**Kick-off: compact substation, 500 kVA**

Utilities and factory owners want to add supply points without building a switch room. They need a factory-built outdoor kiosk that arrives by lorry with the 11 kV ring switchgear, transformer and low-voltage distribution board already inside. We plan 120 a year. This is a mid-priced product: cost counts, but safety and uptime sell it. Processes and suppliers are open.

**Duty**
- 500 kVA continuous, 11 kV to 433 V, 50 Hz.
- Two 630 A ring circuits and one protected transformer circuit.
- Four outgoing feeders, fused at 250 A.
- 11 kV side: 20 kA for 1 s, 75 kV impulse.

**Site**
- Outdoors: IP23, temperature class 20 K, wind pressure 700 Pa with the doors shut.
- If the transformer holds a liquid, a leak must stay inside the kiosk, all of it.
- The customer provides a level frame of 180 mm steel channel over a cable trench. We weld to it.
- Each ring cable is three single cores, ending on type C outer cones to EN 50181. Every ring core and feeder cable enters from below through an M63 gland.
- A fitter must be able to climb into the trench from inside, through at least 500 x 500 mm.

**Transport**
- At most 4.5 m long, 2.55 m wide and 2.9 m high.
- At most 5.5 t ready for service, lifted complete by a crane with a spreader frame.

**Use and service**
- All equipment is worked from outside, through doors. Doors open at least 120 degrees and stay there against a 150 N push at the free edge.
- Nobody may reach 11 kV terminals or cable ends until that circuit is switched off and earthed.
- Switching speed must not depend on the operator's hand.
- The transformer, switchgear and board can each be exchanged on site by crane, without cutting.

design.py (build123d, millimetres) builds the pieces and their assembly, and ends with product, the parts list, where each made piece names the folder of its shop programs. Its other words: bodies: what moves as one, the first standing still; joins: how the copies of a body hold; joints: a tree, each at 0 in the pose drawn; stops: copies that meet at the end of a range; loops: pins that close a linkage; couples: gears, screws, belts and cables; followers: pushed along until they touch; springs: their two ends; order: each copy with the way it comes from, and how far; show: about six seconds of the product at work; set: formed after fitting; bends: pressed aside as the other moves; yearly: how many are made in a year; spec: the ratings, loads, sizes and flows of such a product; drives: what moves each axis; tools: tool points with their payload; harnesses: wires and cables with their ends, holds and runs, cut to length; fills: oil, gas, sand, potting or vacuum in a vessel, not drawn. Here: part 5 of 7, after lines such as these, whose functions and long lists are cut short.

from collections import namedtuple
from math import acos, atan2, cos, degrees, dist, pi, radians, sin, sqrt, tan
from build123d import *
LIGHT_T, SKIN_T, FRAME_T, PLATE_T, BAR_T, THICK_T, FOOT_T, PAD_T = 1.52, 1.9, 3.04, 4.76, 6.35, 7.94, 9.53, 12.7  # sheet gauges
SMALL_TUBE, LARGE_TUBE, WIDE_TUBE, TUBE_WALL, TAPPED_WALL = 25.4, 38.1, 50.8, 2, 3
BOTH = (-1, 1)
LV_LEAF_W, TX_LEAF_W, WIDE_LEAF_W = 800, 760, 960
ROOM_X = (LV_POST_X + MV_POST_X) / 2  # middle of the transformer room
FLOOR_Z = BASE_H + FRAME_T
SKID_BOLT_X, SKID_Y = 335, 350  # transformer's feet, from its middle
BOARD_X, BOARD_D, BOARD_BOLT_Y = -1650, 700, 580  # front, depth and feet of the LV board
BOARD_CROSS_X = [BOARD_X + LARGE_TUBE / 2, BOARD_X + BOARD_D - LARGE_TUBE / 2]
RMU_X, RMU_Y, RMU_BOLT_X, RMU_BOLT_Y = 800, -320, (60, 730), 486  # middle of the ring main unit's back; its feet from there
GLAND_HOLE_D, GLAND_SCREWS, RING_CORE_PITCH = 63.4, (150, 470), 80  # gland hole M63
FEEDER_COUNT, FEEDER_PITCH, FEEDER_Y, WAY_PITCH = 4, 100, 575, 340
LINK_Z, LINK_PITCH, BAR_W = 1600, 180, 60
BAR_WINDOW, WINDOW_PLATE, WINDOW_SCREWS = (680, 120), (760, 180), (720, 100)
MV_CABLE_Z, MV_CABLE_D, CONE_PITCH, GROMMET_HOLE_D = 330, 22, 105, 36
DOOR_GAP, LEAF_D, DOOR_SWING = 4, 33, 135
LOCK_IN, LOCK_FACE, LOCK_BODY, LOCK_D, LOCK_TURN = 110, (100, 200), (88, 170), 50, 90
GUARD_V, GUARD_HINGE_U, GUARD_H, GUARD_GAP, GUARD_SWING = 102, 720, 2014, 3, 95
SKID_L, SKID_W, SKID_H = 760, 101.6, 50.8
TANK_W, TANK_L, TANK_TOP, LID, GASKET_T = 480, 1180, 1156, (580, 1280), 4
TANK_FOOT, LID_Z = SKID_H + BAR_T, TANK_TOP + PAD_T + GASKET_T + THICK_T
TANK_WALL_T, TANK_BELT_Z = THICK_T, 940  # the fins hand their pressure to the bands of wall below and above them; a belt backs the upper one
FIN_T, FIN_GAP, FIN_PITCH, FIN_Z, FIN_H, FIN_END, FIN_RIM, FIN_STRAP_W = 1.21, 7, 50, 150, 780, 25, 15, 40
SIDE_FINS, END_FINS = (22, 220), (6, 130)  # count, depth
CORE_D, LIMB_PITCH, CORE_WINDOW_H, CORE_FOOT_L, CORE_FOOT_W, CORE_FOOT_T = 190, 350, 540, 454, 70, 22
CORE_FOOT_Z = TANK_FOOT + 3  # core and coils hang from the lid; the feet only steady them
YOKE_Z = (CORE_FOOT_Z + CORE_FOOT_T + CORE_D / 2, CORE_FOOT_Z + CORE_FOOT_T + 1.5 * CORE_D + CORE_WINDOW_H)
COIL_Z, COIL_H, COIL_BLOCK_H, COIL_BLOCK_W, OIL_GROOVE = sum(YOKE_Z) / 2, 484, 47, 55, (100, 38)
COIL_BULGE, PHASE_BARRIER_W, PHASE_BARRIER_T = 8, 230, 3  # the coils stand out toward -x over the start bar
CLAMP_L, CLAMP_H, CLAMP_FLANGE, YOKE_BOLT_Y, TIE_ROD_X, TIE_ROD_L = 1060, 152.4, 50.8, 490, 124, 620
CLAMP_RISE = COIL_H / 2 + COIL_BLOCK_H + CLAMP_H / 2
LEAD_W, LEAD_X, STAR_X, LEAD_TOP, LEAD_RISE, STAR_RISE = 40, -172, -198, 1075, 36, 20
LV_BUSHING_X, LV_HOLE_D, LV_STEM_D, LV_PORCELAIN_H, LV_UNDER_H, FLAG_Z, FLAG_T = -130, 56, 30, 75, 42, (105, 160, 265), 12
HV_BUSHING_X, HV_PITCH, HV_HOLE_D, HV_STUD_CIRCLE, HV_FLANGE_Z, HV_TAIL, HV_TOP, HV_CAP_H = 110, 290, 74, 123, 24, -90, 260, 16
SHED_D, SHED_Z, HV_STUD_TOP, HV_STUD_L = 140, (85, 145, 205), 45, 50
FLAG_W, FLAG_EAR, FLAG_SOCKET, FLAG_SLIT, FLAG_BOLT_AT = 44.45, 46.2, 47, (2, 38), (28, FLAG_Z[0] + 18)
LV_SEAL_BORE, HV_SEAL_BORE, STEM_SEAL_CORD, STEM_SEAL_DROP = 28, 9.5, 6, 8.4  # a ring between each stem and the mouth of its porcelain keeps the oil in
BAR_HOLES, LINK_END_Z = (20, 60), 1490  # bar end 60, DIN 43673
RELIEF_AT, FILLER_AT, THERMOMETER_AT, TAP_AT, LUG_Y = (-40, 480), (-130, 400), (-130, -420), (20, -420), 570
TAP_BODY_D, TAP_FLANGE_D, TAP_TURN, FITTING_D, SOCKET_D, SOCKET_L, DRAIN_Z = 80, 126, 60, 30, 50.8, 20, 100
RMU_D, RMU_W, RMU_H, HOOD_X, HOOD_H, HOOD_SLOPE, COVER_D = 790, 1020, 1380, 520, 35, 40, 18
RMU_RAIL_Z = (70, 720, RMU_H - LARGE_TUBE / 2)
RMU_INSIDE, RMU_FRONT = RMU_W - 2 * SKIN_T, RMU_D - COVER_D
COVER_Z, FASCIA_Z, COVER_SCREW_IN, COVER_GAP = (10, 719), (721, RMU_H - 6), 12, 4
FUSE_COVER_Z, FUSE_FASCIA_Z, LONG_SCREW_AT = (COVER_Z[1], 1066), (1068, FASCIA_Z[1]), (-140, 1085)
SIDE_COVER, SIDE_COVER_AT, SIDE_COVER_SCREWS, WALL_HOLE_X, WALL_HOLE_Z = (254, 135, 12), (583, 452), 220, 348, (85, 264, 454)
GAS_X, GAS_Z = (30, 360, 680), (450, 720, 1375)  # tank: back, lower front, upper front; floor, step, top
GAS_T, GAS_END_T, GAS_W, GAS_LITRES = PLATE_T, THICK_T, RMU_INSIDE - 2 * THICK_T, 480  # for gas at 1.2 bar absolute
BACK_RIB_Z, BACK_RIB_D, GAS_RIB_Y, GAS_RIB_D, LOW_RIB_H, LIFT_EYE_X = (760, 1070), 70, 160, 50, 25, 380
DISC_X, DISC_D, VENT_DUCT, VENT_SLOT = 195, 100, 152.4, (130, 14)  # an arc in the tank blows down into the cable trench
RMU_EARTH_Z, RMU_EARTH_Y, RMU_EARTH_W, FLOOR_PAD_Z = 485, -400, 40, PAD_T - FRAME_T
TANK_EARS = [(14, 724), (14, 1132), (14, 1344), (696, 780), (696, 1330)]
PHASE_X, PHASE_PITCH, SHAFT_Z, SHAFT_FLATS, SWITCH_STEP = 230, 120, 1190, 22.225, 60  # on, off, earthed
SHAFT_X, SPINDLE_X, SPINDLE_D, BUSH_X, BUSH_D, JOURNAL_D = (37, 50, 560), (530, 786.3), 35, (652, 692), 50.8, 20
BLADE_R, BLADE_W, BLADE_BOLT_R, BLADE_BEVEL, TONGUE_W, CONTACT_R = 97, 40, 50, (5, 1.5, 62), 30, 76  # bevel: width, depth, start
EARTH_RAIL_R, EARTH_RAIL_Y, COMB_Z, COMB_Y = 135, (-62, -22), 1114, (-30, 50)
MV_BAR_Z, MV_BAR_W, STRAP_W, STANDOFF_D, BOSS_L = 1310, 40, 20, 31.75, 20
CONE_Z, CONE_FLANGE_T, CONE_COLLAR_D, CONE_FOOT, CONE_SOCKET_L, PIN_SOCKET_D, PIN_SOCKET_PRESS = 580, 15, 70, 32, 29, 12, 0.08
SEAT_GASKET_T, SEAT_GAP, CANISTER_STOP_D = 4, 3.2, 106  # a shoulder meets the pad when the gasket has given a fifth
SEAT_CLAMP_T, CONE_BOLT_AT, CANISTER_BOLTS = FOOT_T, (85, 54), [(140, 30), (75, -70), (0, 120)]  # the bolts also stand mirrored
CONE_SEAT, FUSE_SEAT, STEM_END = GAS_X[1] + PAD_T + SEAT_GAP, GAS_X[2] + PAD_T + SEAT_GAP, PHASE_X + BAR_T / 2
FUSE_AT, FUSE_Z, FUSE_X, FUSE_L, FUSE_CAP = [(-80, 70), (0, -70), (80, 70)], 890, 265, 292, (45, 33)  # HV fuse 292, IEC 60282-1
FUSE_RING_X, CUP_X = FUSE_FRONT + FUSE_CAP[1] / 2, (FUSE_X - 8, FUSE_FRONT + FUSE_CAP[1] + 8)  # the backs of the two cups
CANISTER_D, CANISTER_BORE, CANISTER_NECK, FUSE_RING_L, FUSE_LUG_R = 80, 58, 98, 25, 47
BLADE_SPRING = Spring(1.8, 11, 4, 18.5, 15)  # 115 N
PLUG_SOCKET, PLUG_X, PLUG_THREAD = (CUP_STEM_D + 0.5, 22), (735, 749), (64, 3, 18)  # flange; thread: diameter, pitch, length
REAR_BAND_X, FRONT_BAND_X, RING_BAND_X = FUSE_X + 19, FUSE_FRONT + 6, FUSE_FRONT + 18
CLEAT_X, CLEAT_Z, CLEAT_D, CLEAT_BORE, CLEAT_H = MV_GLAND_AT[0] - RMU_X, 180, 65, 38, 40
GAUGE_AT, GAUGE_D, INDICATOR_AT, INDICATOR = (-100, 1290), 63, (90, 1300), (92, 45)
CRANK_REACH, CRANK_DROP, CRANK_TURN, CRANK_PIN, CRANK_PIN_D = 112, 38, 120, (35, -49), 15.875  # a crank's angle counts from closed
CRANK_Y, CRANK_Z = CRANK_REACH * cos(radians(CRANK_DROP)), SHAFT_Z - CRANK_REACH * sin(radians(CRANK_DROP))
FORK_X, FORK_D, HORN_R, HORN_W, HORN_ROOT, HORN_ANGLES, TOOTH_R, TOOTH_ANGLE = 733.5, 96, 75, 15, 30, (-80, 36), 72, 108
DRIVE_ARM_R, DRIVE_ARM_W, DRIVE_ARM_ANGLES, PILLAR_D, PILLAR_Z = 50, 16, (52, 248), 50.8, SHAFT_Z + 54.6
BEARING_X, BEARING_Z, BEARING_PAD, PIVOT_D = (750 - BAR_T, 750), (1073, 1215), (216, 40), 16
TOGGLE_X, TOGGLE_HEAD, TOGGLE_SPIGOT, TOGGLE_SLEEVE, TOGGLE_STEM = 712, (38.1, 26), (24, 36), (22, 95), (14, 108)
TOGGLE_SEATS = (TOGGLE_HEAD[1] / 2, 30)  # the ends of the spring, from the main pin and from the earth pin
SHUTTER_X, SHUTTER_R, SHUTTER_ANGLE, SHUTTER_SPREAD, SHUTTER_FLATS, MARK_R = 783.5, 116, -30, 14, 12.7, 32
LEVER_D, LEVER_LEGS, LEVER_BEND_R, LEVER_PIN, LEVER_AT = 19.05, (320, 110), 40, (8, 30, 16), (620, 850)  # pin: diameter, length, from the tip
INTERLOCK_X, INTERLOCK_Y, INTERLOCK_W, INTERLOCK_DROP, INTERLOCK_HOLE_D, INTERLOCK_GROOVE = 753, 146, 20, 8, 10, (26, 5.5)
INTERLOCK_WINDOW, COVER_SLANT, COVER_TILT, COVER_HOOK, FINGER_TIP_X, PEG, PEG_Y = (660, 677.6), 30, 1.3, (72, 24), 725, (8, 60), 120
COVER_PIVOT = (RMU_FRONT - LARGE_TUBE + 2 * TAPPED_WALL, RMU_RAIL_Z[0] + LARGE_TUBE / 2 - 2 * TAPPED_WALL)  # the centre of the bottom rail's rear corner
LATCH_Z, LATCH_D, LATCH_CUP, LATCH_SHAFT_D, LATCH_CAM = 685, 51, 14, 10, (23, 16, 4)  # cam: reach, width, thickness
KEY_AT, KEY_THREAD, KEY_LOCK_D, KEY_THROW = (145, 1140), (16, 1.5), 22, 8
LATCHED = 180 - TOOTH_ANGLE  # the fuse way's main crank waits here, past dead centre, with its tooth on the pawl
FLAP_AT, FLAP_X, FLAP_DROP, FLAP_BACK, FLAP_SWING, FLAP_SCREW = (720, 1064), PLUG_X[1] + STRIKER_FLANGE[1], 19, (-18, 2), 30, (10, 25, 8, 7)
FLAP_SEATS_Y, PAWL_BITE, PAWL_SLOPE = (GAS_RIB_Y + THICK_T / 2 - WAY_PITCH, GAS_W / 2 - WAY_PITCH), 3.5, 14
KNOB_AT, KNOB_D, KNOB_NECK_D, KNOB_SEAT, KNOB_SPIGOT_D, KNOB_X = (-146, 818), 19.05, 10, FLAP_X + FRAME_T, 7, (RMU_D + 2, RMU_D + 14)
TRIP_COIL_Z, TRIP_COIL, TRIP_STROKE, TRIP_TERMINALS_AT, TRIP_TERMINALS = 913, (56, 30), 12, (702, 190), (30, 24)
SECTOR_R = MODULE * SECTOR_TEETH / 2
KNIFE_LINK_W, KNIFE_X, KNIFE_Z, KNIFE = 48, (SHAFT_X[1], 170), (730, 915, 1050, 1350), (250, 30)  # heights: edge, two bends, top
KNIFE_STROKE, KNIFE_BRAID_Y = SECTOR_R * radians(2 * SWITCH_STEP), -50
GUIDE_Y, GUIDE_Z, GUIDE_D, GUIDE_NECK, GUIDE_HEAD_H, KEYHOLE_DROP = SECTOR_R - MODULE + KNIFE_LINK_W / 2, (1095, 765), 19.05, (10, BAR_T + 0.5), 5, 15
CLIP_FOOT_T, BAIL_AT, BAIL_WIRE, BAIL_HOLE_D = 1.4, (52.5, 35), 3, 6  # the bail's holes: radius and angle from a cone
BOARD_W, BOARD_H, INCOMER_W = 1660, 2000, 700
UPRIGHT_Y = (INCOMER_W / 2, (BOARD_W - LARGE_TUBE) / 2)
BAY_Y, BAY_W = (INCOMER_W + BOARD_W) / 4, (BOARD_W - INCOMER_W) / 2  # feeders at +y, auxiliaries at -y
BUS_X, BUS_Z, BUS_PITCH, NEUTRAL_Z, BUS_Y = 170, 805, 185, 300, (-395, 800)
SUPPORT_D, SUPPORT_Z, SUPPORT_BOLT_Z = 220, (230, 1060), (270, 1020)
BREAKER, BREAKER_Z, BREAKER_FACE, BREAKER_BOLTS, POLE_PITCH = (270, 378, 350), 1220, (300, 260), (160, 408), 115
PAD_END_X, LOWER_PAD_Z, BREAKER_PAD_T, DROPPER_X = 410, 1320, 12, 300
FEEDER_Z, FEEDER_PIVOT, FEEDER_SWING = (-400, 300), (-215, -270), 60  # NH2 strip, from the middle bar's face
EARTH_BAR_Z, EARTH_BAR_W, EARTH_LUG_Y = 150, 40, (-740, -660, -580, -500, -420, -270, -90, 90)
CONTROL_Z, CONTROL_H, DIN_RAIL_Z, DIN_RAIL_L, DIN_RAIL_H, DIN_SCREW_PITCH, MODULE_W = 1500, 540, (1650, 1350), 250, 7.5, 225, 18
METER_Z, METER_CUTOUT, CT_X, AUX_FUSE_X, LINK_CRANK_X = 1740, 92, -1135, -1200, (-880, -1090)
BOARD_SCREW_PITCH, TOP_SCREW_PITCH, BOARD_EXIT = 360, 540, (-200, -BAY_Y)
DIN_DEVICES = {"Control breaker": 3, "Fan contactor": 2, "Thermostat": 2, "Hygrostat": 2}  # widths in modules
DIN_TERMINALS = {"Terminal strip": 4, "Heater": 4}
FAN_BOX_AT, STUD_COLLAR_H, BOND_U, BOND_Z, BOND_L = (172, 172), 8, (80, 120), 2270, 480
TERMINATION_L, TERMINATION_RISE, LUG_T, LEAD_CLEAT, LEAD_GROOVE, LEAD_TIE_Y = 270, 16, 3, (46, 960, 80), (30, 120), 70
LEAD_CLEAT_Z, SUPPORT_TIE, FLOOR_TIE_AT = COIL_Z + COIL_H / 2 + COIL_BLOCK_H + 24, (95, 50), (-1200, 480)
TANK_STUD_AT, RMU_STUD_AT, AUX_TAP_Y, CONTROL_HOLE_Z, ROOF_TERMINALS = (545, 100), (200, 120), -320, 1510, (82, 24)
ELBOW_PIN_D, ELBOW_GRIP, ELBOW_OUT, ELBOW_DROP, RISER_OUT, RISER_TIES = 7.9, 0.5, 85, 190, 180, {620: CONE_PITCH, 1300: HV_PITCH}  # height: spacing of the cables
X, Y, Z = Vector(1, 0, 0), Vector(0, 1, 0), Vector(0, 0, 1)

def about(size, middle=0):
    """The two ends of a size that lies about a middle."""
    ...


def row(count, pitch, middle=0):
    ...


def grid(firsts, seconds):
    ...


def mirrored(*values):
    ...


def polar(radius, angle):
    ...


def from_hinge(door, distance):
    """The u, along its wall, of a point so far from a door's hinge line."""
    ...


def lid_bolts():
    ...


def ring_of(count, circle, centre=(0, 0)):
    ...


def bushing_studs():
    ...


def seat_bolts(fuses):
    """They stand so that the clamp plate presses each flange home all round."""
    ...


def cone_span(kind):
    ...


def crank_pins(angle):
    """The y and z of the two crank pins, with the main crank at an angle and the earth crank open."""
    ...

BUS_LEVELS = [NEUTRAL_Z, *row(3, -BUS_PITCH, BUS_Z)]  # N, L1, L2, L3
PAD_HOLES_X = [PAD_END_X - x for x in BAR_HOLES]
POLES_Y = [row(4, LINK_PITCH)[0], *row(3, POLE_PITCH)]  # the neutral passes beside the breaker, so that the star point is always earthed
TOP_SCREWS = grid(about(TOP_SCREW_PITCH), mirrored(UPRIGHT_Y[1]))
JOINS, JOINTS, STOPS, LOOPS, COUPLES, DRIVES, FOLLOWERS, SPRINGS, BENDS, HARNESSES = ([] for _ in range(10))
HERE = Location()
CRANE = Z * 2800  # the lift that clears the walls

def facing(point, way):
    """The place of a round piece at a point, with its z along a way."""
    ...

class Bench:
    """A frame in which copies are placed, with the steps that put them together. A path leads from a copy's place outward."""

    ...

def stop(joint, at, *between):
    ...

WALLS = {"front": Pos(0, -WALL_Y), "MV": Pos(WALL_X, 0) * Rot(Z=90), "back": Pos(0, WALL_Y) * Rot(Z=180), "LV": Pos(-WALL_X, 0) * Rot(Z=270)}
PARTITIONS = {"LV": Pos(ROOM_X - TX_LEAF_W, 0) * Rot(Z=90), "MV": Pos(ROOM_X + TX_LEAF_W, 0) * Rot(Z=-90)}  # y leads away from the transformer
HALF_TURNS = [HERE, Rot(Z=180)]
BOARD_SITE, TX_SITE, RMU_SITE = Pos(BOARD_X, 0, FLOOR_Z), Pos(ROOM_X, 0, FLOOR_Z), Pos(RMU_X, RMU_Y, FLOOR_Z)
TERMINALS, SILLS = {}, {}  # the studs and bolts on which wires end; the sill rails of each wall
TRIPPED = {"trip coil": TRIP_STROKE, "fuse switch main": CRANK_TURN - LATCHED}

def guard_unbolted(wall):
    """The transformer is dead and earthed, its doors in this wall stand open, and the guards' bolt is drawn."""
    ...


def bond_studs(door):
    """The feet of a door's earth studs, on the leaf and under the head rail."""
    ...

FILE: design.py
def build_tank(tank):
    floor = tank.put("Tank floor", Pos(0, 0, SKID_H))
    tank.put_all("Skid", [Pos(0, y) for y in mirrored(SKID_Y)], -Z * 100, weld=floor)
    sides, ends = [tank.at(Rot(Z=turn) * Pos(0, TANK_W / 2)) for turn in (90, 270)], [tank.at(turn * Pos(0, TANK_L / 2)) for turn in HALF_TURNS]
    walls = [side.put("Tank side", HERE, Y * 100, weld=floor) for side in sides]
    walls += [end.put(piece, HERE, Y * 100, weld=[floor, *walls]) for end, piece in zip(ends, ("Tank drain end", "Tank end"))]
    tank.put("Tank belt", Pos(0, 0, TANK_BELT_Z), Z * 300, weld=walls)
    tank.put("Tank rim", Pos(0, 0, TANK_TOP), Z * 100, weld=walls)
    for face, wall, (word, (_, depth)) in zip(sides + ends, walls, [("Side", SIDE_FINS)] * 2 + [("End", END_FINS)] * 2):
        fins = face.put(f"{word} fin wall", Pos(0, 0, FIN_Z), Y * 200, weld=wall)
        face.put(f"{word} fin strap", Pos(0, depth, FIN_Z + FIN_H - FIN_RIM - FIN_STRAP_W) * Rot(X=-90), Y * 100, weld=fins)
    TERMINALS["tank"] = [side.put("Earth stud", facing((TANK_STUD_AT[0], 0, TANK_STUD_AT[1]), Y), Y * 300, weld=wall) for side, wall in zip(sides, walls)]
    ends[0].put("Pipe socket", facing((0, 0, DRAIN_Z), Y), Y * 200, weld=walls[2])
    ends[0].screw("Drain valve", [(0, SOCKET_L, DRAIN_Z)], Y, Y * 200)


def build_lid(top):
    lid = top.put("Tank lid")
    top.put("Lid insert", Pos(LV_BUSHING_X, 0), Z * 60, weld=lid)
    top.put_all("Hanger", [Pos(x, y, COIL_Z + CLAMP_RISE - LID_Z) for x, y in grid(about(CORE_D - BAR_T), mirrored(YOKE_BOLT_Y))], -Z * 60, weld=lid)
    top.put_all("Lifting lug", [Pos(0, y) for y in mirrored(LUG_Y)], Z * 60, weld=lid)
    fittings = {"Relief valve": RELIEF_AT, "Filler": FILLER_AT, "Thermometer": THERMOMETER_AT}
    top.put_all("Pipe socket", [Pos(*spot) for spot in fittings.values()], Z * 60, weld=lid)
    top.put_all("Bushing stud", [Pos(x, y, HV_STUD_TOP) for x, y in bushing_studs()], Z * 60, weld=lid)  # plug welded from below
    for y in row(3, HV_PITCH):
        seat = top.at(Pos(HV_BUSHING_X, y))
        seat.put("HV gasket", HERE, Z * 100)
        seat.put("HV porcelain", HERE, Z * 200)
        for turn in (90, 270):
            half = seat.at(Rot(Z=turn))
            half.put("Bushing clamp", Pos(0, 0, HV_FLANGE_Z), Z * 25, Y * 100)
            half.screw("Nut M10", [(x, y, HV_FLANGE_Z + BAR_T) for x, y in ring_of(4, HV_STUD_CIRCLE)[:2]], Z, Z * 20, Y * 100)
        seat.put("HV stem", HERE, -Z * 500)
        seat.put("HV stem seal", Pos(0, 0, HV_TOP - STEM_SEAL_DROP), Z * 100)
        seat.put("HV cap", Pos(0, 0, HV_TOP), Z * 100)
    for y in row(4, LINK_PITCH):
        seat = top.at(Pos(LV_BUSHING_X, y))
        seat.put("LV gasket", HERE, Z * 100)
        seat.put("LV porcelain", HERE, Z * 100)
        seat.put("LV under porcelain", Pos(0, 0, -THICK_T - LV_UNDER_H), -Z * 100)
        seat.put("LV stem", HERE, -Z * 300)
        seat.put("LV stem seal", Pos(0, 0, LV_PORCELAIN_H - STEM_SEAL_DROP), Z * 100)
        seat.put("Stem nut", Pos(0, 0, LV_PORCELAIN_H), Z * 100)
        seat.put("Flag", HERE, Z * 100)
        seat.screw("Bolt M10x45", [(FLAG_W / 2, *FLAG_BOLT_AT)], X)
    for piece, spot in fittings.items():
        top.put(piece, Pos(*spot, SOCKET_L), Z * 300)
    tap = top.at(Pos(*TAP_AT))
    case, knob = tap.step([tap.place("Tap switch"), tap.at(body="tap switch").place("Tap knob")], Z * 300)
    tap.screw("Tap nut", [(0, 0, -THICK_T)], -Z, -Z * 300)
    in_reach = {**guard_unbolted("front"), "front right guard": GUARD_SWING}  # so the taps are changed only with the transformer dead
    tap.joint("tap switch", "hinge", "frame", (0, 0, 10), Z, range=[-TAP_TURN, TAP_TURN], after=in_reach, holds_by=[case, knob])
    for end in mirrored(TAP_TURN):
        stop("tap switch", end, knob, case)


def build_coils(coils):
    """The bars are TIG welded to the foil before any insulation lies near."""
    seats = [Pos(0, y, COIL_Z - COIL_H / 2) for y in row(3, LIMB_PITCH)]
    foils = coils.put_all("LV winding", seats)
    for letter, foil in zip("ABC", foils):
        coils.put(f"Phase lead {letter}", HERE, Z * 600, weld=foil)
    coils.put("Star lead", HERE, -X * 200, weld=foils)
    for seat, layer in zip(seats, foils):
        coils.put("Coil former", seat, -Z * 600, glue=layer)
        for piece in ("Duct strip", "Coil barrier", "HV winding"):
            layer = coils.put(piece, seat, -Z * 600, glue=layer)

def build_active_part(core):
    middle = core.at(Pos(0, 0, COIL_Z))
    lower, upper = ([middle.at(turn * Rot(X=flip)) for turn in HALF_TURNS] for flip in (180, 0))

    def bolt_yoke(z):
        for piece, side in (("Bolt M16x220", 1), ("Nut M16", -1)):
            middle.screw(piece, [(side * (CORE_D / 2 + BAR_T), y, z) for y in mirrored(YOKE_BOLT_Y)], X * side, X * side * 300)

    bed = core.at(Pos(0, 0, YOKE_Z[0]))
    yoke = bed.put("Yoke")
    core.put_all("Core foot", [Pos(0, y, CORE_FOOT_Z) for y in mirrored(LIMB_PITCH)], -Z * 60, glue=yoke)
    limbs = bed.put_all("Outer limb", [turn * Pos(0, LIMB_PITCH) for turn in HALF_TURNS], Z * 200, glue=yoke) + [bed.put("Middle limb", HERE, Z * 200, glue=yoke)]
    for side in lower:
        side.put("Yoke clamp", Pos(0, 0, CLAMP_RISE), X * 200)
    bolt_yoke(-CLAMP_RISE)
    blocks = [side.put("Coil block", Pos(0, 0, COIL_H / 2), X * 200) for side in lower]
    coils = core.aside()
    build_coils(coils)
    core.fit("coils", coils, Z * 800)
    middle.put_all("Phase barrier", [Pos(0, y - PHASE_BARRIER_T / 2) * Rot(X=-90) for y in row(2, LIMB_PITCH)], Z * 800, glue=blocks)
    core.put("Yoke", Pos(0, 0, YOKE_Z[1]) * Rot(X=180), Z * 200, glue=limbs)  # laced in and varnished
    for side in upper:
        side.put("Coil block", Pos(0, 0, COIL_H / 2), Z * 45, Y * 1200)
        side.put("Yoke clamp", Pos(0, 0, CLAMP_RISE), Y * 1200)
    rods = grid(mirrored(TIE_ROD_X), row(2, LIMB_PITCH))
    middle.screw("Tie rod", [(x, y, TIE_ROD_L / 2) for x, y in rods], Z, Z * 900)
    for end in BOTH:
        middle.screw("Nut M12", [(x, y, end * (COIL_H / 2 + COIL_BLOCK_H + BAR_T)) for x, y in rods], Z * end, Z * end * 30, Y * 800)
    middle.put("Lead cleat", Pos(CORE_D / 2 + COIL_BLOCK_W, 0, LEAD_CLEAT_Z - COIL_Z), X * 100, glue="Coil block-3")
    top = core.aside(Pos(0, 0, LID_Z))
    build_lid(top)
    core.fit("tank lid", top, Z * 400)
    bolt_yoke(CLAMP_RISE)
    core.screw("Bolt M12x25", [(LV_BUSHING_X, y, LEAD_TOP - BAR_T) for y in row(4, LINK_PITCH)], -Z, -Z * 30, X * 500)


def lay_transformer(shop):
    site = shop.at(TX_SITE)
    tank, core = site.aside(), site.aside()
    build_tank(tank)
    build_active_part(core)
    tank.put("Lid gasket", Pos(0, 0, TANK_TOP + PAD_T), Z * 60)
    tank.fit("active part", core, Z * 1300)
    tank.screw("Bolt M10x25", [(x, y, LID_Z) for x, y in lid_bolts()], Z)
    site.fit("transformer", tank, CRANE)
    for side in BOTH:
        site.screw("Bolt M12x20", [(side * SKID_BOLT_X, y, BAR_T) for y in mirrored(SKID_Y)], Z, Z * 30, X * side * 200, CRANE)
    for piece, lift in (("Termination", 0), ("Nut M12", LUG_T)):
        site.put_all(piece, [Pos(HV_BUSHING_X, y, LID_Z + HV_TOP + HV_CAP_H + lift) for y in row(3, HV_PITCH)], Z * 100)


FORWARD = Plane.YZ.location  # lays a round piece along +x
RMU_WAYS = dict(zip(("ring switch 1", "ring switch 2", "fuse switch"), row(3, WAY_PITCH)))
PHASES_X = row(3, PHASE_PITCH, PHASE_X)


def clamp_seat(seat, word, fuses, fit_three):
    """Gasket, three cast pieces and the plate that presses them on."""
    x = FUSE_SEAT if fuses else CONE_SEAT
    seat.put(f"{word} gasket", Pos(x - SEAT_GAP, 0), X * 500)
    for name, group in fit_three:
        seat.fit(name, group, X * 600)
    seat.put(f"{word} clamp", Pos(x + CONE_FLANGE_T, 0), X * 500)
    return seat.screw("Bolt M8x35", [(x + CONE_FLANGE_T + SEAT_CLAMP_T, y, z) for y, z in seat_bolts(fuses)], X, X * 500)


def fit_bushings(way, name, kind):
    seat, groups = way.at(Pos(0, 0, CONE_Z)), []
    for k, y in enumerate(row(3, CONE_PITCH), 1):
        cast = seat.aside(Pos(0, y) * FORWARD)
        cast.pour(f"Cone {kind} bushing", f"Cone {kind} stem")
        groups.append((f"{name} bushing {k}", cast))
    TERMINALS[name] = clamp_seat(seat, "Cone", False, groups)[-1]


def fit_earth_knife(way, clips):
    name = "earth knife"
    knife = way.at(body=name).put("Earth knife", HERE, Z * KEYHOLE_DROP, X * 14, Z * 900)
    wheel = way.at(body="fuse switch").put("Knife sector", Pos(SHAFT_X[1], 0, SHAFT_Z), X * 14, Z * 900, glue="Switch shaft-3")
    way.joint(name, "slide", "frame", (KNIFE_X[0] + BAR_T / 2, GUIDE_Y, GUIDE_Z[0]), -Z, range=[0, KNIFE_STROKE])
    COUPLES.append({"follows": name, "drive": "fuse switch", "ratio": radians(SECTOR_R), "between": [knife, wheel]})
    stop(name, KNIFE_STROKE, knife, "Short guide post-1")
    BENDS.extend([clip, knife] for clip in clips)


def fit_fuse_way(way):
    seat, groups = way.at(Pos(0, 0, FUSE_Z)), []
    for k, (y, z) in enumerate(FUSE_AT, 1):
        cast = seat.aside(Pos(0, y, z) * FORWARD)
        cast.pour("Fuse canister", "Rear fuse cup", "Fuse ring")
        groups.append((f"canister {k}", cast))
    clamp_seat(seat, "Canister", True, groups)
    for piece, turn in (("Outer fuse tail", 180), ("Middle fuse tail", 0), ("Outer fuse tail", 0)):
        way.put(piece, Pos(PHASE_X, 0) * Rot(Z=turn), Z * 900)
    way.screw("Bolt M10x20", [(STEM_END - BAR_T, y, FUSE_Z + z) for y, z in FUSE_AT], -X, -X * 40, Z * 700)
    clips = way.put_all("Earth clip", [Pos(0, y, CONE_Z) for y in row(3, CONE_PITCH)], -X * 20, Y * 30, Z * 900)
    way.screw("Bolt M10x25", [(STEM_END - BAR_T - CLIP_FOOT_T, y, CONE_Z) for y in row(3, CONE_PITCH)], -X, -X * 100, Y * 30, Z * 900)
    fit_earth_knife(way, clips)
    for letter in "BAC":
        way.put(f"Fuse feed {letter}", HERE, Z * 600)
    way.screw("Bolt M8x16", [(FUSE_RING_X, y, FUSE_Z + z + FUSE_LUG_R + BAR_T) for y, z in FUSE_AT], Z, Z * 600)


def fit_switch(way, name):
    """Three pairs of blades on one shaft, whose spindle leaves the tank through a sealed bush."""
    fixed = way.at(Pos(0, 0, SHAFT_Z))
    rotor, cheek = fixed.at(body=name), BAR_T / 2 + PLATE_T
    rotor.put_all("Tapped blade", [Pos(x - (BAR_T + PLATE_T) / 2, 0) * FORWARD for x in PHASES_X], Z * 300)
    rotor.screw("Blade stud", [(x, 0, BLADE_BOLT_R) for x in PHASES_X], X, X * 35, Z * 300)
    blades = rotor.put_all("Blade", [Pos(x + (BAR_T + PLATE_T) / 2, 0) * FORWARD * Rot(Y=180) for x in PHASES_X], X * 35, Z * 300)
    for piece, out in (("Blade spring", cheek), ("Lock nut M6", cheek + BLADE_SPRING.fitted_length)):
        rotor.screw(piece, [(x + out, 0, BLADE_BOLT_R) for x in PHASES_X], X, X * 35, Z * 300)
    for k, x in enumerate(PHASES_X, 1):
        fixed.put("Arc chute", Pos(x, 0), Z * 300, glue=f"MV busbar-{k}")  # cemented
    shaft = rotor.aside(FORWARD)
    shaft.put("Switch spindle", HERE, Z * 60, glue=shaft.put("Switch shaft"))
    shaft.put("O-ring", Pos(0, 0, sum(BUSH_X) / 2), Z * 150)
    fixed.fit(name, shaft, X * 800)
    fixed.joint(name, "hinge", "frame", (sum(BUSH_X) / 2, 0, 0), -X, range=[0, 2 * SWITCH_STEP], holds_by=[blades[0], "MV busbar-1"])


def fit_fuses(way):
    """Fuses, plugs and striker heads, and the flap that a striker, the trip coil or the knob swings."""
    pushers = []
    for k, (y, z) in enumerate(FUSE_AT, 1):
        bay, name = way.at(Pos(0, y, FUSE_Z + z) * FORWARD), f"striker {k}"
        bay.put("Cap contact band", Pos(0, 0, REAR_BAND_X), Z * 600)
        bay.put("HV fuse", HERE, Z * 600)
        plug = bay.aside()
        body = plug.put("Fuse plug")
        plug.put("Front fuse cup", HERE, -Z * 60, glue=body)
        plug.put("Cap contact band", Pos(0, 0, FRONT_BAND_X), -Z * 60)
        plug.put("Ring contact band", Pos(0, 0, RING_BAND_X), -Z * 60)
        bay.fit(f"fuse plug {k}", plug, Z * 300)
        pushers.append(bay.at(body=name).put("Striker head", HERE, Z * 200))
        travel = TRIP_STROKE * (FLAP_AT[1] - FUSE_Z - z) / (FLAP_AT[1] - TRIP_COIL_Z)
        bay.joint(name, "slide", "frame", (0, 0, PLUG_X[0]), Z, range=[0, round(travel)], holds_by="load")
        stop(name, 0, pushers[-1], body)
    coil = way.at(Pos(FUSE_SEAT + CONE_FLANGE_T + SEAT_CLAMP_T, 0, TRIP_COIL_Z) * FORWARD)
    case, plunger = coil.step([coil.place("Trip coil"), coil.at(body="trip coil").place("Trip plunger")], Z * 200)
    coil.joint("trip coil", "slide", "frame", (0, 0, TRIP_COIL[1] - 5), Z, range=[0, TRIP_STROKE])
    for end in (0, TRIP_STROKE):
        stop("trip coil", end, plunger, case)
    pivot, swing = Pos(FLAP_AT[0], 0, FLAP_AT[1]), way.aside(body="trip flap")
    flap = swing.put("Trip flap", pivot)
    swing.put("Trip knob", Pos(0, *KNOB_AT) * FORWARD, X * 60, weld=flap)
    way.fit("trip flap", swing, X * 200)
    for y, side in zip(FLAP_SEATS_Y, (1, -1)):
        way.at(pivot).screw("Flap screw", [(0, y + side * FLAP_SCREW[1], 0)], Y * side, Y * side * 40, X * 200)
    way.at(pivot).joint("trip flap", "hinge", "frame", (0, FLAP_SEATS_Y[0] + FLAP_SCREW[1] - 2, 0), -Y, range=[0, FLAP_SWING])
    FOLLOWERS.append({"joint": "trip flap", "between": [flap, plunger, *pushers], "toward": -1})


def earthed(name):
    """Where the cranks and the blades of an earthed way stand."""
    return {**(TRIPPED if name == "fuse switch" else {f"{name} main": CRANK_TURN}), f"{name} earth": CRANK_TURN, name: 2 * SWITCH_STEP}


def fit_mechanism(way, name):
    """The two cranks go in together, with the spring pressed between their pins in a jig."""
    fused, group = name == "fuse switch", way.aside()
    angle, (main, earth, sleeve, rod) = LATCHED if fused else 0, (f"{name} {word}" for word in ("main", "earth", "sleeve", "rod"))
    start, end = (Vector(TOGGLE_X, *spot) for spot in crank_pins(angle))
    strut, seat, length = group.at(Plane(start, x_dir=X, z_dir=end - start).location), TOGGLE_SEATS[0], (end - start).length
    guide = strut.at(body=sleeve).put("Toggle sleeve")
    spring = strut.at(body=sleeve).put("Latched switch spring" if fused else "Switch spring", Pos(0, 0, seat), Z * 200, press=guide)
    strut.at(body=rod).put("Toggle rod", Pos(0, 0, length) * Rot(X=180), Z * 200)
    forks, moves = [], earthed(name)
    for body, side, turn, ends in ((main, -1, angle, [-angle, CRANK_TURN - angle]), (earth, 1, -CRANK_TURN, [0, CRANK_TURN])):
        crank = group.aside(Pos(0, side * CRANK_Y, CRANK_Z) * FORWARD * Rot(Z=turn), body)
        forks.append(crank.put("Fork", Pos(0, 0, FORK_X + FOOT_T / 2) * Rot(Y=90 + 90 * side), -Z * 100, weld=crank.put("Crank shaft")))  # welded from behind
        u, v = polar(*CRANK_PIN)
        pin = crank.put("Crank pin", Pos(-side * u, v), -Z * 100, weld=forks[-1])
        group.fit(body, crank, X * 200)
        first = {joint: value for joint, value in {**moves, earth: 0}.items() if joint not in (body, name)}  # the other crank stands open
        crank.joint(body, "hinge", "frame", (0, 0, sum(BEARING_X) / 2), Z, range=ends, after=first)
        for at in ends:
            stop(body, at, pin, "Bearing plate-1")
    way.fit(f"{name} mechanism", group, X * 200)
    strut.joint(sleeve, "hinge", main, (0, 0, 0), X)
    strut.joint(rod, "slide", sleeve, (0, 0, TOGGLE_SLEEVE[1] - 10), Z, range=[-CRANK_PIN[0], CRANK_PIN[0]])
    LOOPS.append({"between": [rod, earth], "at": way.point(*end), "axis": way.way(X)})
    SPRINGS.append({"copy": spring, "from": [sleeve, strut.point(0, 0, seat)], "to": [rod, strut.point(0, 0, length - TOGGLE_SEATS[1])]})
    lever = way.at(body=name).put("Drive lever", Pos(FORK_X, 0, SHAFT_Z) * FORWARD, X * 200)
    FOLLOWERS.append({"joint": name, "between": [lever, *forks], "pushed": True})
    for at in (0, 2 * SWITCH_STEP):
        stop(name, at, lever, lever.replace("Drive lever", "Stop pillar"))


def weld_gas_tank(tank, ways):
    """The open tank with all that is welded or brazed to it. Gives its front, back and ends."""
    (rear, low, high), floor, inner = GAS_X, GAS_Z[0], GAS_X[0] + GAS_T
    front = tank.put("Gas tank front")
    back = tank.put("Gas tank back", Pos(rear, 0), -X * 100, weld=front)
    tank.put_all("Gas tank rib", [Pos(rear - BACK_RIB_D / 2, 0, z) for z in BACK_RIB_Z], -X * 100, weld=back)
    tank.put_all("Front rib", [Pos(0, y) for y in mirrored(GAS_RIB_Y)], X * 100, weld=front)
    tank.screw("Standoff boss", [(inner, y, MV_BAR_Z) for y in row(2, WAY_PITCH)], X, Z * 200, weld=back)
    for piece, z in zip(("Short guide post", "Long guide post"), GUIDE_Z):
        tank.put(piece, Pos(0, WAY_PITCH + GUIDE_Y, z) * FORWARD, X * 10, Y * 200, weld=back)
    tank.put("Canister pad", Pos(high, WAY_PITCH, FUSE_Z), X * 100, weld=front)
    tank.screw("Pipe socket", [(high, WAY_PITCH + GAUGE_AT[0], GAUGE_AT[1])], X, weld=front)
    tank.screw("Bursting disc", [(DISC_X, 0, floor)], -Z, weld=front)
    tank.put("Vent duct", Pos(DISC_X, 0), -Z * 60, weld=front)
    for way in ways.values():
        way.put("Cone pad", Pos(low, 0, CONE_Z), X * 500, weld=front)
        way.screw("Rear bush", [(inner, 0, SHAFT_Z)], X, Z * 300, weld=back)
        way.put("Bearing pad", Pos(high, 0, CRANK_Z), X * 100, weld=front)
        way.put("Stop pillar", Pos(0, 0, PILLAR_Z) * FORWARD, X * 100, weld=front)
        way.screw("Front bush", [(BUSH_X[0], 0, SHAFT_Z)], X, X * 120, solder=front)  # silver brazed
    return [front, back, *(tank.put("Gas tank end", Pos(0, side * (GAS_W + GAS_END_T) / 2), Y * side * 100, weld=[front, back]) for side in BOTH)]


def build_gas_tank(tank):
    (rear, low, high), top = GAS_X, GAS_Z[2]
    ways = {name: tank.at(Pos(0, y)) for name, y in RMU_WAYS.items()}
    shell = weld_gas_tank(tank, ways)
    for name, way in ways.items():
        fit_bushings(way, name, "A" if name == "fuse switch" else "C")
        if name == "fuse switch":
            fit_fuse_way(way)
        else:
            links = [way.put(piece, Pos(PHASE_X, 0) * Rot(Z=turn), Z * 900) for piece, turn in (("Middle ring link", 0), ("Outer ring link", 0), ("Outer ring link", 180))]
            way.screw("Bolt M10x20", [(STEM_END - BAR_T, y, CONE_Z) for y in row(3, CONE_PITCH)], -X, -X * 50, Y * 47, Z * 900)
        way.put("Earth rail", Pos(0, 0, SHAFT_Z) * Rot(X=-2 * SWITCH_STEP), -Y * 10, Z * 400, solder=shell[:2])  # silver brazed
        if name != "fuse switch":
            way.put("Link comb", Pos(0, 0, COMB_Z + FOOT_T) * Rot(X=180), -Y * 65, Z * 400, glue=links)
    for k, x in enumerate(PHASES_X):
        start = PHASES_X[k - 1] + BAR_T / 2 if k else rear + GAS_T + BOSS_L
        tank.screw("Long standoff" if k else "Short standoff", [(start, y, MV_BAR_Z) for y in row(2, WAY_PITCH)], X, X * 30, Z * 200)
        tank.put("MV busbar", Pos(x, 0, MV_BAR_Z), Z * 200)
    tank.screw("Bolt M10x20", [(PHASES_X[2] + BAR_T / 2, y, MV_BAR_Z) for y in row(2, WAY_PITCH)], X, X * 30, Z * 200)
    for name, way in ways.items():
        fit_switch(way, name)
    lid = tank.aside(Pos(0, 0, top))
    lid.put_all("Lid rib", [Pos(0, y, GAS_T) for y in mirrored(GAS_RIB_Y)], Z * 100, weld=lid.put("Gas tank lid", Pos((rear + high) / 2, 0), weld=shell))
    tank.fit("gas tank lid", lid, Z * 100)
    tank.screw("Gas gauge", [(high + SOCKET_L, WAY_PITCH + GAUGE_AT[0], GAUGE_AT[1])], X, X * 150)

    tank.put("RMU earth bar", HERE, X * 500)
    TERMINALS["screens"] = tank.screw("Bolt M12x16", [(low + PAD_T + BAR_T, y, RMU_EARTH_Z) for y in RMU_WAYS.values()], X, X * 500)[-1]
    fit_fuses(ways["fuse switch"])
    for name, way in ways.items():
        fit_mechanism(way, name)
    tank.put("Bearing plate", HERE, X * 200)
    tank.screw("Bolt M12x25", [(BEARING_X[1], y, PILLAR_Z) for y in RMU_WAYS.values()], X, X * 200)


def fit_interlock(way, switch):
    name = f"{switch} interlock"
    way.at(body=name).put("Interlock bar", Pos(INTERLOCK_X, CRANK_Y, CRANK_Z), Z * 100, X * 200)
    way.joint(name, "slide", "frame", (INTERLOCK_X, INTERLOCK_Y, RMU_RAIL_Z[1]), Z, range=[-INTERLOCK_DROP, 0])
    for piece, x in (("Shutter", SHUTTER_X), ("Washer bolt M6", SHUTTER_X + FRAME_T)):
        way.at(body=switch).put(piece, Pos(x, 0, SHAFT_Z) * FORWARD, X * 100)


def fit_front(way, switch):
    """The cover, which the interlock holds until the way is earthed, and the fascia, behind which nothing is live."""
    name, fused, face, top = f"{switch} cover", switch == "fuse switch", Pos(RMU_D, 0) * Rot(Z=90), COVER_Z[1] - COVER_SCREW_IN
    door, slant = way.aside(body=name), X.rotate(Axis.Y, -COVER_SLANT)
    cover = door.put("Cable cover", face)
    door.put("Cover finger", Pos(0, INTERLOCK_Y), -X * 100, weld=cover)
    if fused:
        door.put("Fuse cover", face, Z * 60, weld=cover)
    way.fit(name, door, slant * 32, X * 100, CRANE)
    way.put("Cover peg", Pos(RMU_D + 2 - PEG[1], PEG_Y, top) * FORWARD, X * 100, CRANE, press="RMU middle rail-1")
    latch, seat = f"{name} latch", way.at(Pos(RMU_D, 0, LATCH_Z) * FORWARD, name)
    cup, wing = seat.step([seat.place("Latch cup", snap=cover), seat.at(body=latch).place("Latch wing")], Z * 130, Y * CRANE.length)
    seat.steps[-1]["turn"] = {"at": seat.point(0, 0, 0), "axis": seat.way(Z), "angle": LOCK_TURN}
    seat.joint(latch, "hinge", name, (0, 0, 1.5 - LATCH_CUP), Z, range=[0, LOCK_TURN], holds_by=[cup, wing])
    for end in (0, LOCK_TURN):
        stop(latch, end, wing, cup)
    way.joint(name, "hinge", "frame", (COVER_PIVOT[0], WAY_PITCH / 2 - COVER_GAP - 1, COVER_PIVOT[1]), Y, range=[0, COVER_TILT],
              after={**earthed(switch), latch: LOCK_TURN}, holds_by=[wing, "RMU middle rail-1"])
    stop(name, COVER_TILT, cover, "RMU bottom rail-1")
    LOOPS.append({"between": [name, f"{switch} interlock"], "type": "slot", "at": way.point(INTERLOCK_X, INTERLOCK_Y, sum(INTERLOCK_WINDOW) / 2), "axis": way.way(Y), "along": way.way(slant)})

    panel = way.aside(face)
    fascia = panel.put("Fuse fascia" if fused else "Ring fascia")
    panel.put("Hasp", HERE, -Y * 60, weld=fascia)
    panel.put("Voltage indicator", Pos(INDICATOR_AT[0], 0, INDICATOR_AT[1]), -Y * 100, snap=fascia)
    way.fit(f"{switch} fascia", panel, X * 100, CRANE)
    heights = [FASCIA_Z[1] - COVER_SCREW_IN] + [FASCIA_Z[0] + COVER_SCREW_IN] * (not fused)
    way.screw("Cover screw", [(RMU_D, 0, z) for z in heights], X, X * 60, CRANE)
    if fused:
        way.screw("Long cover screw", [(RMU_D, *LONG_SCREW_AT)], X, X * 90, CRANE)


def lay_rmu(shop):
    site = shop.at(RMU_SITE)
    unit, tank = site.aside(), site.aside()
    left = unit.put("RMU left wall", Pos(0, -RMU_W / 2))
    rails = [unit.put(f"RMU {word} rail", Pos(RMU_FRONT - LARGE_TUBE / 2, 0, z), Y * 100, weld=left) for word, z in zip(("bottom", "middle", "top"), RMU_RAIL_Z)]
    TERMINALS["RMU"] = unit.put("Earth stud", facing((RMU_STUD_AT[0], -RMU_INSIDE / 2, RMU_STUD_AT[1]), Y), Y * 100, weld=left)
    hood = unit.put("RMU hood", HERE, Z * 100, weld=left)
    right = unit.put("RMU right wall", Pos(0, RMU_W / 2), Y * 100, weld=[*rails, hood])
    sides = [left, *unit.put_all("RMU divider", [Pos(RMU_FRONT - LARGE_TUBE, y) for y in row(2, WAY_PITCH)], -X * 800, weld=rails[:2])]
    boxes = [unit.at(Pos(CLEAT_X, y, CLEAT_Z)) for y in row(3, WAY_PITCH)[:2]]
    for k, box in enumerate(boxes):
        box.put("Cleat rail", Pos(-CLEAT_D / 2, SKIN_T / 2), -X * 800, weld=sides[k:k + 2])
    for box in boxes:
        box.put("Cable cleat", HERE, X * 400)
        box.screw("Bolt M10x80", [(CLEAT_D / 2, y, 0) for y in about(RING_CORE_PITCH)], X, X * 400)
    build_gas_tank(tank)
    unit.fit("gas tank", tank, -X * 900)
    for side in BOTH:
        unit.screw("Bolt M6x12", [(x, side * RMU_W / 2, z) for x, z in TANK_EARS], Y * side)
    for name, y in RMU_WAYS.items():
        fit_interlock(unit.at(Pos(0, y)), name)
    lock = unit.at(Pos(BEARING_X[1], WAY_PITCH + KEY_AT[0], KEY_AT[1]) * FORWARD)
    case, bolt = lock.step([lock.place("Key lock"), lock.at(body="guard key").place("Key bolt")], Z * 100)
    lock.joint("guard key", "slide", "frame", (0, 0, 5), -Z, range=[0, KEY_THROW], after=earthed("fuse switch"))
    for end in (0, KEY_THROW):
        stop("guard key", end, bolt, case)
    unit.put("Trip terminals", Pos(*TRIP_TERMINALS_AT, RMU_H + HOOD_H) * Rot(X=-90), Z * 100, snap=hood)
    flank = unit.at(Pos(SIDE_COVER_AT[0], -RMU_W / 2 - SIDE_COVER[2], SIDE_COVER_AT[1]))
    flank.put("RMU side cover", HERE, -Y * 60)
    flank.screw("Long tapping screw", [(x, 0, 0) for x in about(SIDE_COVER_SCREWS)], -Y)
    rack = unit.at(Pos(LEVER_AT[0], RMU_W / 2 + LEVER_D, LEVER_AT[1]))
    clips = rack.put_all("Lever clip", [Pos(0, 0, z) for z in about(200, LEVER_LEGS[0] / 2)], Y * 60, glue=right)
    lever = rack.aside()
    lever.screw("Lever pin", [(LEVER_LEGS[1] - LEVER_PIN[2], -LEVER_PIN[1] / 2, LEVER_LEGS[0])], Y, weld=lever.put("Operating lever", clamp=clips))
    rack.fit("operating lever", lever, Z * 600)
    site.fit("ring main unit", unit, CRANE)
    for x in RMU_BOLT_X:
        site.screw("Bolt M10x16", [(x, y, SKIN_T) for y in mirrored(RMU_BOLT_Y)], Z, Z * 25, X * (RMU_D + 80 - x), CRANE)
    site.screw("Bolt M12x16", [(RMU_BOLT_X[0], RMU_EARTH_Y, FLOOR_PAD_Z + BAR_T)], Z, Z * 22, Y * 60, X * 800, CRANE)
    for k, y in enumerate(row(3, CONE_PITCH, WAY_PITCH), 1):
        foot, tip = (Pos(x, y, CONE_Z) * FORWARD for x in cone_span("A"))
        site.put("Pin socket", tip, X * 400, CRANE, press=f"Cone A stem-{k}")
        site.put("Elbow", foot, X * 420, CRANE, press=f"Cone A bushing-{k}")
        site.put("Bail", foot * Rot(Z=BAIL_AT[1]), X * 460, CRANE, snap="Cone clamp-3")
    for name, y in RMU_WAYS.items():
        fit_front(site.at(Pos(0, y)), name)


def bolt_through(bench, points, way, grip, *path):
    """M12 bolts whose heads bear at the points, and their nuts."""
    bolts = bench.screw("Bolt M12x35", points, way, way * 45, *path)
    bench.screw("Washer nut M12", [Vector(*point) - way * grip for point in points], -way, -way * 30, *path)
    return bolts


def build_board(board):
    half, ys = LARGE_TUBE / 2, mirrored(*UPRIGHT_Y)
    levels, back = (half, BOARD_H - half), BOARD_D - half
    front = [board.put("Board rail", Pos(half, 0, half))]
    uprights = board.put_all("Board upright", [Pos(half, y) for y in ys], Z * 60, weld=front)
    front.append(board.put("Board rail", Pos(half, 0, levels[1]), Z * 60, weld=uprights))
    ties = [board.put_all("Board tie", [Pos(BOARD_D / 2, y, z) for y in mirrored(UPRIGHT_Y[1])], X * 60, weld=rail) for z, rail in zip(levels, front)]
    bearers = [board.put("Board tie", Pos(BOARD_D / 2, ys[k], BREAKER_Z - half), X * 60, weld=uprights[k]) for k in (1, 2)]
    foot = board.put("Board rail", Pos(back, 0, half), X * 60, weld=ties[0])
    rear = [board.put("Board back upright", Pos(back, y, BOARD_H / 2) * Rot(Y=90), X * 60, weld=[foot, *tie]) for y, tie in zip(ys, ([], bearers[:1], bearers[1:], []))]
    board.put("Board rail", Pos(back, 0, levels[1]), Z * 60, weld=rear + ties[1])
    board.put("Breaker shelf", Pos(BREAKER[0] / 2, 0, BREAKER_Z), -X * 300, weld=bearers)
    controls = board.at(Pos(LARGE_TUBE, -BAY_Y))
    plate = controls.put("Control plate", HERE, X * 60, -Y * 600, weld=uprights[:2])
    controls.put("Plate grommet", facing((0, 0, CONTROL_HOLE_Z), X), X * 60, snap=plate)

    board.put("Earth bar", Pos(LARGE_TUBE, 0, EARTH_BAR_Z), Y * 1800)
    TERMINALS["earth bar feet"] = board.screw("Bolt M6x12", [(LARGE_TUBE + BAR_T, y, EARTH_BAR_Z) for y in ys], X, X * 60, Y * 1800)
    TERMINALS["earth bar"] = bolt_through(board, [(LARGE_TUBE + BAR_T, y, EARTH_BAR_Z) for y in EARTH_LUG_Y[-3:]], X, BAR_T)
    for y in ys[1:]:
        board.put("Bar support", Pos(0, y - half - FOOT_T / 2), -X * 300)
        board.screw("Washer bolt M6", [(half, y - half - FOOT_T, z) for z in SUPPORT_BOLT_Z], -Y, -Y * 30, -X * 100)
    board.put_all("LV busbar", [Pos(BUS_X, 0, z) for z in BUS_LEVELS], Y * 1300)
    TERMINALS["neutral tap"] = board.screw("Bolt M6x12", [(BUS_X, AUX_TAP_Y, NEUTRAL_Z)], -X)[0]
    TERMINALS["neutral"] = bolt_through(board, [(BUS_X, POLE_PITCH, NEUTRAL_Z)], -X, BAR_T)
    board.put("Breaker", Pos(0, 0, BREAKER_Z), -X * 500)
    board.screw("Bolt M10x16", [(x, y, BREAKER_Z + 4) for x, y in grid(about(BREAKER_BOLTS[0], BREAKER[0] / 2), about(BREAKER_BOLTS[1]))], Z, Z * 900)
    for word, y in zip(("N", "L1", "L2", "L3"), POLES_Y):
        board.put(f"Dropper {word}", Pos(0, y), X * 600)
    board.screw("Washer bolt M12", [(x, y, LOWER_PAD_Z - BAR_T) for x, y in grid(PAD_HOLES_X, POLES_Y[1:])], -Z, -Z * 45, X * 400)
    bolt_through(board, [(BUS_X, y, z) for y, z in zip(POLES_Y, BUS_LEVELS)], -X, 2 * BAR_T)
    for k, y in enumerate(row(FEEDER_COUNT, FEEDER_PITCH, FEEDER_Y), 1):
        strip, name = board.at(Pos(BUS_X, y, BUS_Z)), f"feeder {k}"
        pivot = (FEEDER_PIVOT[0], 0, FEEDER_PIVOT[1])
        base, lid = strip.step([strip.place("Feeder base"), strip.at(body=name).place("Feeder lid", Pos(*pivot))], -X * 300)
        strip.screw("Bolt M12x25", [(BAR_T, 0, z) for z in row(3, BUS_PITCH)], X, X * 600)
        first = {"LV right door lock": LOCK_TURN, "LV right door": DOOR_SWING, "LV left door": DOOR_SWING}
        strip.joint(name, "hinge", "frame", pivot, -Y, range=[0, FEEDER_SWING], after=first, holds_by=[base, lid])
        for end in (0, FEEDER_SWING):
            stop(name, end, lid, base)

    for z, devices in zip(DIN_RAIL_Z, (DIN_DEVICES, DIN_TERMINALS)):
        line = controls.at(Pos(-DIN_RAIL_H, 0, z))
        rail, edge = line.put("DIN rail", HERE, -X * 100), -sum(devices.values()) * MODULE_W / 2
        line.screw("Tapping screw", [(DIN_RAIL_H - 1, y, 0) for y in about(DIN_SCREW_PITCH)], -X)
        for piece, modules in devices.items():
            line.put(piece, Pos(0, edge + modules * MODULE_W / 2), -X * 100, snap=rail)
            edge += modules * MODULE_W


def close_board(board):
    top = board.at(Pos(BOARD_D / 2, 0, BOARD_H))
    top.put("Roof terminals", Pos(*BOARD_EXIT, LIGHT_T) * Rot(X=-90), Z * 500, snap=top.put("Board top", HERE, Z * 500))
    top.screw("Bolt M6x12", [(x, y, LIGHT_T) for x, y in TOP_SCREWS], Z, Z * 500)
    covers = [(piece, Pos(-COVER_D, y) * Rot(Z=-90)) for piece, y in (("Incomer cover", 0), ("Control cover", -BAY_Y), ("Feeder cover", BAY_Y))]
    covers += [("Board side cover", Pos(BOARD_D / 2, 0) * turn * Pos(0, -BOARD_W / 2 - COVER_D)) for turn in HALF_TURNS]
    for piece, place in covers:
        face = board.at(place * Pos(0, 0, BOARD_H / 2))
        cover = face.put(piece, HERE, -Y * {"Feeder cover": 105, "Board side cover": 30}.get(piece, 50), CRANE)
        face.screw("Cover screw", [(u, 0, z) for u, z in grid(about(BOARD_SCREW_PITCH), about(BOARD_H - LARGE_TUBE))], -Y, -Y * 40, Z * 120, -Y * 600)
        if piece == "Incomer cover":
            face.put("Meter", Pos(0, 0, METER_Z - BOARD_H / 2), -Y * 400, snap=cover)


def lay_board(shop):
    site, poles = shop.at(BOARD_SITE), row(4, LINK_PITCH)
    board = site.aside()
    build_board(board)
    site.fit("LV board", board, CRANE)
    site.screw("Cap screw M10x16", [(x - BOARD_X, y, TAPPED_WALL) for x, y in grid(BOARD_CROSS_X, mirrored(BOARD_BOLT_Y))], Z, Z * 60, -X * 60, Z * 130, -X * 1400)
    shop.put("Link bar", Pos(0, poles[0], LINK_Z), Y * LINK_PITCH / 2, X * 520, Z * 1000)
    links = [shop.aside(Pos(0, 0, LINK_Z)) for _ in range(3)]
    for pole, link in enumerate(links, 1):
        link.put("Current transformer", Pos(CT_X, POLES_Y[pole]), -X * 700, clamp=link.put(f"Link bar L{pole}", Pos(0, poles[pole])))
    paths = {3: (-Y * 90, X * 520), 2: (-Y * 90, X * 100, Y * 110, X * 420), 1: (-Y * 80, X * 520)}  # between two HV bushings and two flags, then sideways to its own
    for pole, path in paths.items():
        shop.fit(f"link bar {pole}", links[pole - 1], *path, Z * 1000)
    flag = ROOM_X + LV_BUSHING_X - FLAG_T / 2 - BAR_T
    bolt_through(shop, [(flag, y, LINK_END_Z + z) for y, z in grid(poles, BAR_HOLES)], -X, BAR_T + FLAG_T)
    bars = shop.at(Pos(0, 0, LINK_Z + BAR_T / 2))
    bolt_through(bars, [(BOARD_X + x, POLES_Y[0], 0) for x in PAD_HOLES_X], Z, 2 * BAR_T)
    bars.screw("Washer bolt M12", [(BOARD_X + x, y, 0) for x, y in grid(PAD_HOLES_X, POLES_Y[1:])], Z)
    bars.screw("Bar fuse", [(AUX_FUSE_X, y, 0) for y in POLES_Y[1:]], Z)
    for turn in (0, 180):
        window = shop.at(PARTITIONS["LV"] * Pos(0, 0, LINK_Z) * Rot(Y=turn))
        window.put("Window plate", HERE, Z * 20, -Y * 60, X * 1500)
        window.screw("Tapping screw", [(u, -BAR_T, WINDOW_SCREWS[1] / 2) for u in about(WINDOW_SCREWS[0])], -Y)
    close_board(site)

class Harness:
    """Ends and holds by name, the runs between them, and the wires that follow these."""

    def __init__(self, name, pulled_in=False, **more):
        self.fitting = {"fitted_in_place": True} if pulled_in else {}  # its ends are made off after the wires are drawn through
        self.entry, self.spots = {"name": name, "ends": {}, "holds": {}, "runs": [], "wires": [], **more}, {}
        HARNESSES.append(self.entry)

    def end(self, name, bench, on, by, at, out, across=None, **more):
        self.entry["ends"][name] = {"on": on, "by": by, "at": bench.point(*at), "out": bench.way(out), **({"row": bench.way(across)} if across else {}), **self.fitting, **more}
        self.spots[name] = bench.point(*(Vector(*at) + out * (11 if by.startswith("ring") else 5)))
        return name

    def stud(self, name, bench, on, foot, axis, out):
        return self.end(name, bench, on, "ring M8", Vector(*foot) + axis * STUD_COLLAR_H, out, axis)

    def hold(self, name, bench, at, along, **by):
        self.entry["holds"][name] = {**by, "at": bench.point(*at), "along": bench.way(along)}
        self.spots[name] = bench.point(*at)
        return name

    def run(self, *way, slack=0, **more):
        """Each free length is the way over the points to the next end or hold, and the slack."""
        via, points = [way[0]], []
        for item in way[1:]:
            if isinstance(item, str):
                line = [self.spots[via[-1]], *points, self.spots[item]]
                via, points = [*via, round(sum(map(dist, line, line[1:])) + slack), *points, item], []
            else:
                points.append(list(item))
        self.entry["runs"].append({"via": via, **more})

    def wire(self, net, size, amps, *pins):
        self.entry["wires"].extend([net, a, b, size, amps] for a, b in zip(pins, pins[1:]))


def bond_door(door, leaf_stud):
    bond, (on_leaf, on_head) = Harness(f"{door.name} earth"), bond_studs(door)
    wall = Bench(WALLS[door.wall])
    ends = bond.stud("leaf", wall, leaf_stud, on_leaf, Y, -Z), bond.stud("head", wall, TERMINALS[door.name], on_head, -Z, X * door.hand)
    bond.entry["runs"].append([ends[0], BOND_L, wall.point(from_hinge(door, 60), 55, BOND_Z - 190), ends[1]])
    bond.wire("PE", "6 mm2 green-yellow flex", 0, "leaf.1", "head.1")


def wire_mv_cables(shop):
    wall, riser = ROOM_X + TX_LEAF_W, ROOM_X + TX_LEAF_W - RISER_OUT
    plug, top = RMU_X + cone_span("A")[0] + ELBOW_OUT, FLOOR_Z + LID_Z + HV_TOP + HV_CAP_H + TERMINATION_RISE
    for k, (low, high) in enumerate(zip(row(3, CONE_PITCH), row(3, HV_PITCH)), 1):
        cable = Harness(f"MV cable L{k}", after="Elbow-3", cables=[{"kind": "1x50 screened flexible EPR cable 12 kV", "d": MV_CABLE_D - 0.4, "from": "rmu", "to": "tx", "cores": [[f"MV L{k}", "1", "1", "red", 26]]}])
        cable.end("rmu", shop, f"Elbow-{k}", "screw", (plug, RMU_Y + WAY_PITCH + low, FLOOR_Z + CONE_Z - ELBOW_DROP), -Z)
        cable.end("tx", shop, f"Termination-{k}", "screw", (ROOM_X + HV_BUSHING_X + TERMINATION_L, high, top), X)
        ties = [cable.hold(f"tie {n}", shop, (riser, y, z), Z, tie=f"Cable bracket-{n}") for n, (y, z) in enumerate(zip((low, high), RISER_TIES), 1)]
        cable.run("rmu", (plug - 60, low + 12, MV_CABLE_Z + 50), (plug - 200, low, MV_CABLE_Z), (wall + 60, low, MV_CABLE_Z), (wall - 10, low, MV_CABLE_Z), (riser + 50, low, MV_CABLE_Z + 55), ties[0], slack=25)
        cable.run(*ties, slack=6)
        cable.run(ties[1], (riser - 55, high, top - 55), "tx", slack=15)
